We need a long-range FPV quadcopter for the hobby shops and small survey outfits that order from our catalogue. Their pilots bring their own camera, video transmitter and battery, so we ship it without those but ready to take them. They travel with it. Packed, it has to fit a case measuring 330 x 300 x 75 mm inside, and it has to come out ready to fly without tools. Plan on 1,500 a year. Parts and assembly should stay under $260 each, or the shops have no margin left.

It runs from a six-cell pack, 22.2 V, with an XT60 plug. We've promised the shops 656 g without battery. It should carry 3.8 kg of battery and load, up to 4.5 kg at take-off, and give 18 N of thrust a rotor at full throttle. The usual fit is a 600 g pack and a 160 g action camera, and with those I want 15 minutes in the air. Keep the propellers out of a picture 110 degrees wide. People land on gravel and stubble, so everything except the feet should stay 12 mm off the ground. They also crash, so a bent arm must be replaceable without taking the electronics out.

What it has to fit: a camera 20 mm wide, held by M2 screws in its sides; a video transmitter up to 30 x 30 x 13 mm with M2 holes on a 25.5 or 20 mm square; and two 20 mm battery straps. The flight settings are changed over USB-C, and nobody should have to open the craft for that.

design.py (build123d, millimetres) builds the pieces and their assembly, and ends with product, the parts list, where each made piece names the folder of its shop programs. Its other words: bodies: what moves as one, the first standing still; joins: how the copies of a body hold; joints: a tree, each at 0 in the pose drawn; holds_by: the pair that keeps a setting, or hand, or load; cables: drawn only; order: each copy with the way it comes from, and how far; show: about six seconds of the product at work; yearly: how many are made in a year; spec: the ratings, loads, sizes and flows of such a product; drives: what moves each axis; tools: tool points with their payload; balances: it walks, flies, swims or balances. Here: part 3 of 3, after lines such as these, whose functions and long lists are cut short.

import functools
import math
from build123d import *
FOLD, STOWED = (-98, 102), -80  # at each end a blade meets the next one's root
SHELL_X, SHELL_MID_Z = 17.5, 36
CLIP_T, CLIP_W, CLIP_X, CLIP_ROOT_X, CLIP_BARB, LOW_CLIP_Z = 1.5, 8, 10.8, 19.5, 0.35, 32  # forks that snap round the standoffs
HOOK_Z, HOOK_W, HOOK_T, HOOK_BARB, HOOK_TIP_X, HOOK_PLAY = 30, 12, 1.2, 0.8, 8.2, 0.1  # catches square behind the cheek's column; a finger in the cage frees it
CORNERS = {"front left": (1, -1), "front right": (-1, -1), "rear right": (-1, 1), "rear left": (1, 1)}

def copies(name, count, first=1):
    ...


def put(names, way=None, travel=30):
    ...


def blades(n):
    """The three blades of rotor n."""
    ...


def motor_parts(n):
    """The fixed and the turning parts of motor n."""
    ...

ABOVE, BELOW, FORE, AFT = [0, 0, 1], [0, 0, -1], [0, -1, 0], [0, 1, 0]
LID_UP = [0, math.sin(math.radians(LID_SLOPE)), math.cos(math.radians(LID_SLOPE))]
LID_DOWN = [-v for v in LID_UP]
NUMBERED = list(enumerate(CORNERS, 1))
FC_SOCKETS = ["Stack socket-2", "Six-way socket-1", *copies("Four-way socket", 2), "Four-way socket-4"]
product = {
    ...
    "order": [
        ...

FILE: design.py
        put([*copies("Front sleeve", 2), *copies("Rear sleeve", 2)], ABOVE),
        *[put(sum(motor_parts(n), []), ABOVE, 50) for n, _ in NUMBERED],
        put(copies("Motor screw", 16), BELOW),
        put("Stack lead plug-1", FORE, 5),
        put(copies("Gap pad", 2), ABOVE),  # once the phase wires are soldered, from above
        put("Cooler-1", ABOVE),
        {"group": "flight controller", "steps": [put("Flight controller-1"), put(FC_SOCKETS, ABOVE), put(copies("Damper", 4, 5), ABOVE)]},
        put("@flight controller", ABOVE),
        put(copies("Stack nut", 4), ABOVE),
        put("Stack lead plug-2", FORE, 5),
        put(["Four-way plug-2", "Four-way plug-4"], AFT, 5),
        {"group": "left cheek", "steps": [put("Left cheek-1"), put("Left camera pad-1", [-1, 0, 0], 8)]},
        {"group": "right cheek", "steps": [put("Right cheek-1"), put("Right camera pad-1", [1, 0, 0], 8)]},
        {"group": "cage", "steps": [put("Cross bar-1"), put("@left cheek", [1, 0, 0]), put("@right cheek", [-1, 0, 0]), put("Bar screw-1", [1, 0, 0]), put("Bar screw-2", [-1, 0, 0])]},
        put("@cage", FORE),
        put(copies("Plate screw", 2), BELOW),
        {"group": "lid", "steps": [put("Tail lid-1"), put("Satellite module-1", LID_DOWN, 10)]},
        {"group": "tail", "steps": [put("Tail housing-1"), put("Radio aerial-1", FORE), put("@lid", LID_UP, 10)]},
        put("@tail", AFT),
        put("Dipole holder-1", BELOW),
        put(copies("Tail screw", 2), BELOW),
        {"group": "USB port", "steps": [put("USB board-1"), put(["USB socket-1", "Four-way socket-3"], ABOVE), put(copies("USB spacer", 2), ABOVE), put(copies("Small screw", 2), BELOW), put("Four-way plug-3", AFT, 5)]},
        {"group": "roof", "steps": [put("Top plate-1"), put("@USB port", BELOW), put(copies("USB screw", 2), ABOVE), put("Battery pad-1", ABOVE)]},
        put("@roof", ABOVE),
        put([*copies("Plate screw", 8, 5), *copies("Plug screw", 2)], ABOVE),
        put("Four-way plug-1", FORE, 5),  # through the open side
        *[step for n, side, way in ((1, "Left", 1), (2, "Right", -1)) for step in (
            {"group": f"{side} side", "steps": [put(f"{side} shell-1"), put(f"Mesh-{n}", [-way, 0, 0], 20), put(f"{side} port plug-1", [way, 0, 0], 10)]},
            {"put": [f"@{side} side"], "path": [[way * (SHELL_X - CLIP_X), 0, 0], [0, 0, 10], [way * (CLIP_X - HOOK_TIP_X), 0, 0], [0, 0, 35]]})],
        put("Tail cowl-1", ABOVE),
        put(copies("Cowl screw", 2), ABOVE),
        *[step for n, corner in NUMBERED for step in (
            {"group": f"{corner} propeller", "steps": [put(f"Lower hub-{n}"), put(copies("Wave washer", 3, 3 * n - 2), ABOVE, 10), put(blades(n), ABOVE, 10), put(f"Upper hub-{n}", ABOVE, 10),
                                                       put(copies("Pivot screw", 3, 3 * n - 2), ABOVE, 10)]},
            put(f"@{corner} propeller", ABOVE))],
        put(copies("Propeller nut", 4), ABOVE),
    ],
    "show": [
        {"move": {f"{corner} fold {k}": STOWED for corner in CORNERS for k in (1, 2, 3)}, "seconds": 1},
        {"move": {**{f"{corner} fold {k}": 0 for corner in CORNERS for k in (1, 2, 3)}, **{f"{corner} rotor": 240 for corner in CORNERS}}, "seconds": 1.5},
        {"move": {f"{corner} rotor": 2160 for corner in CORNERS}, "seconds": 3.5, "steady": True},
    ],
    "spec": {
        "grams": 656,
        "volts": 22.2,
        "loads": [{"on": f"Motor base-{n}", "newtons": 18, "way": ABOVE} for n, _ in NUMBERED],  # full thrust
    },
}
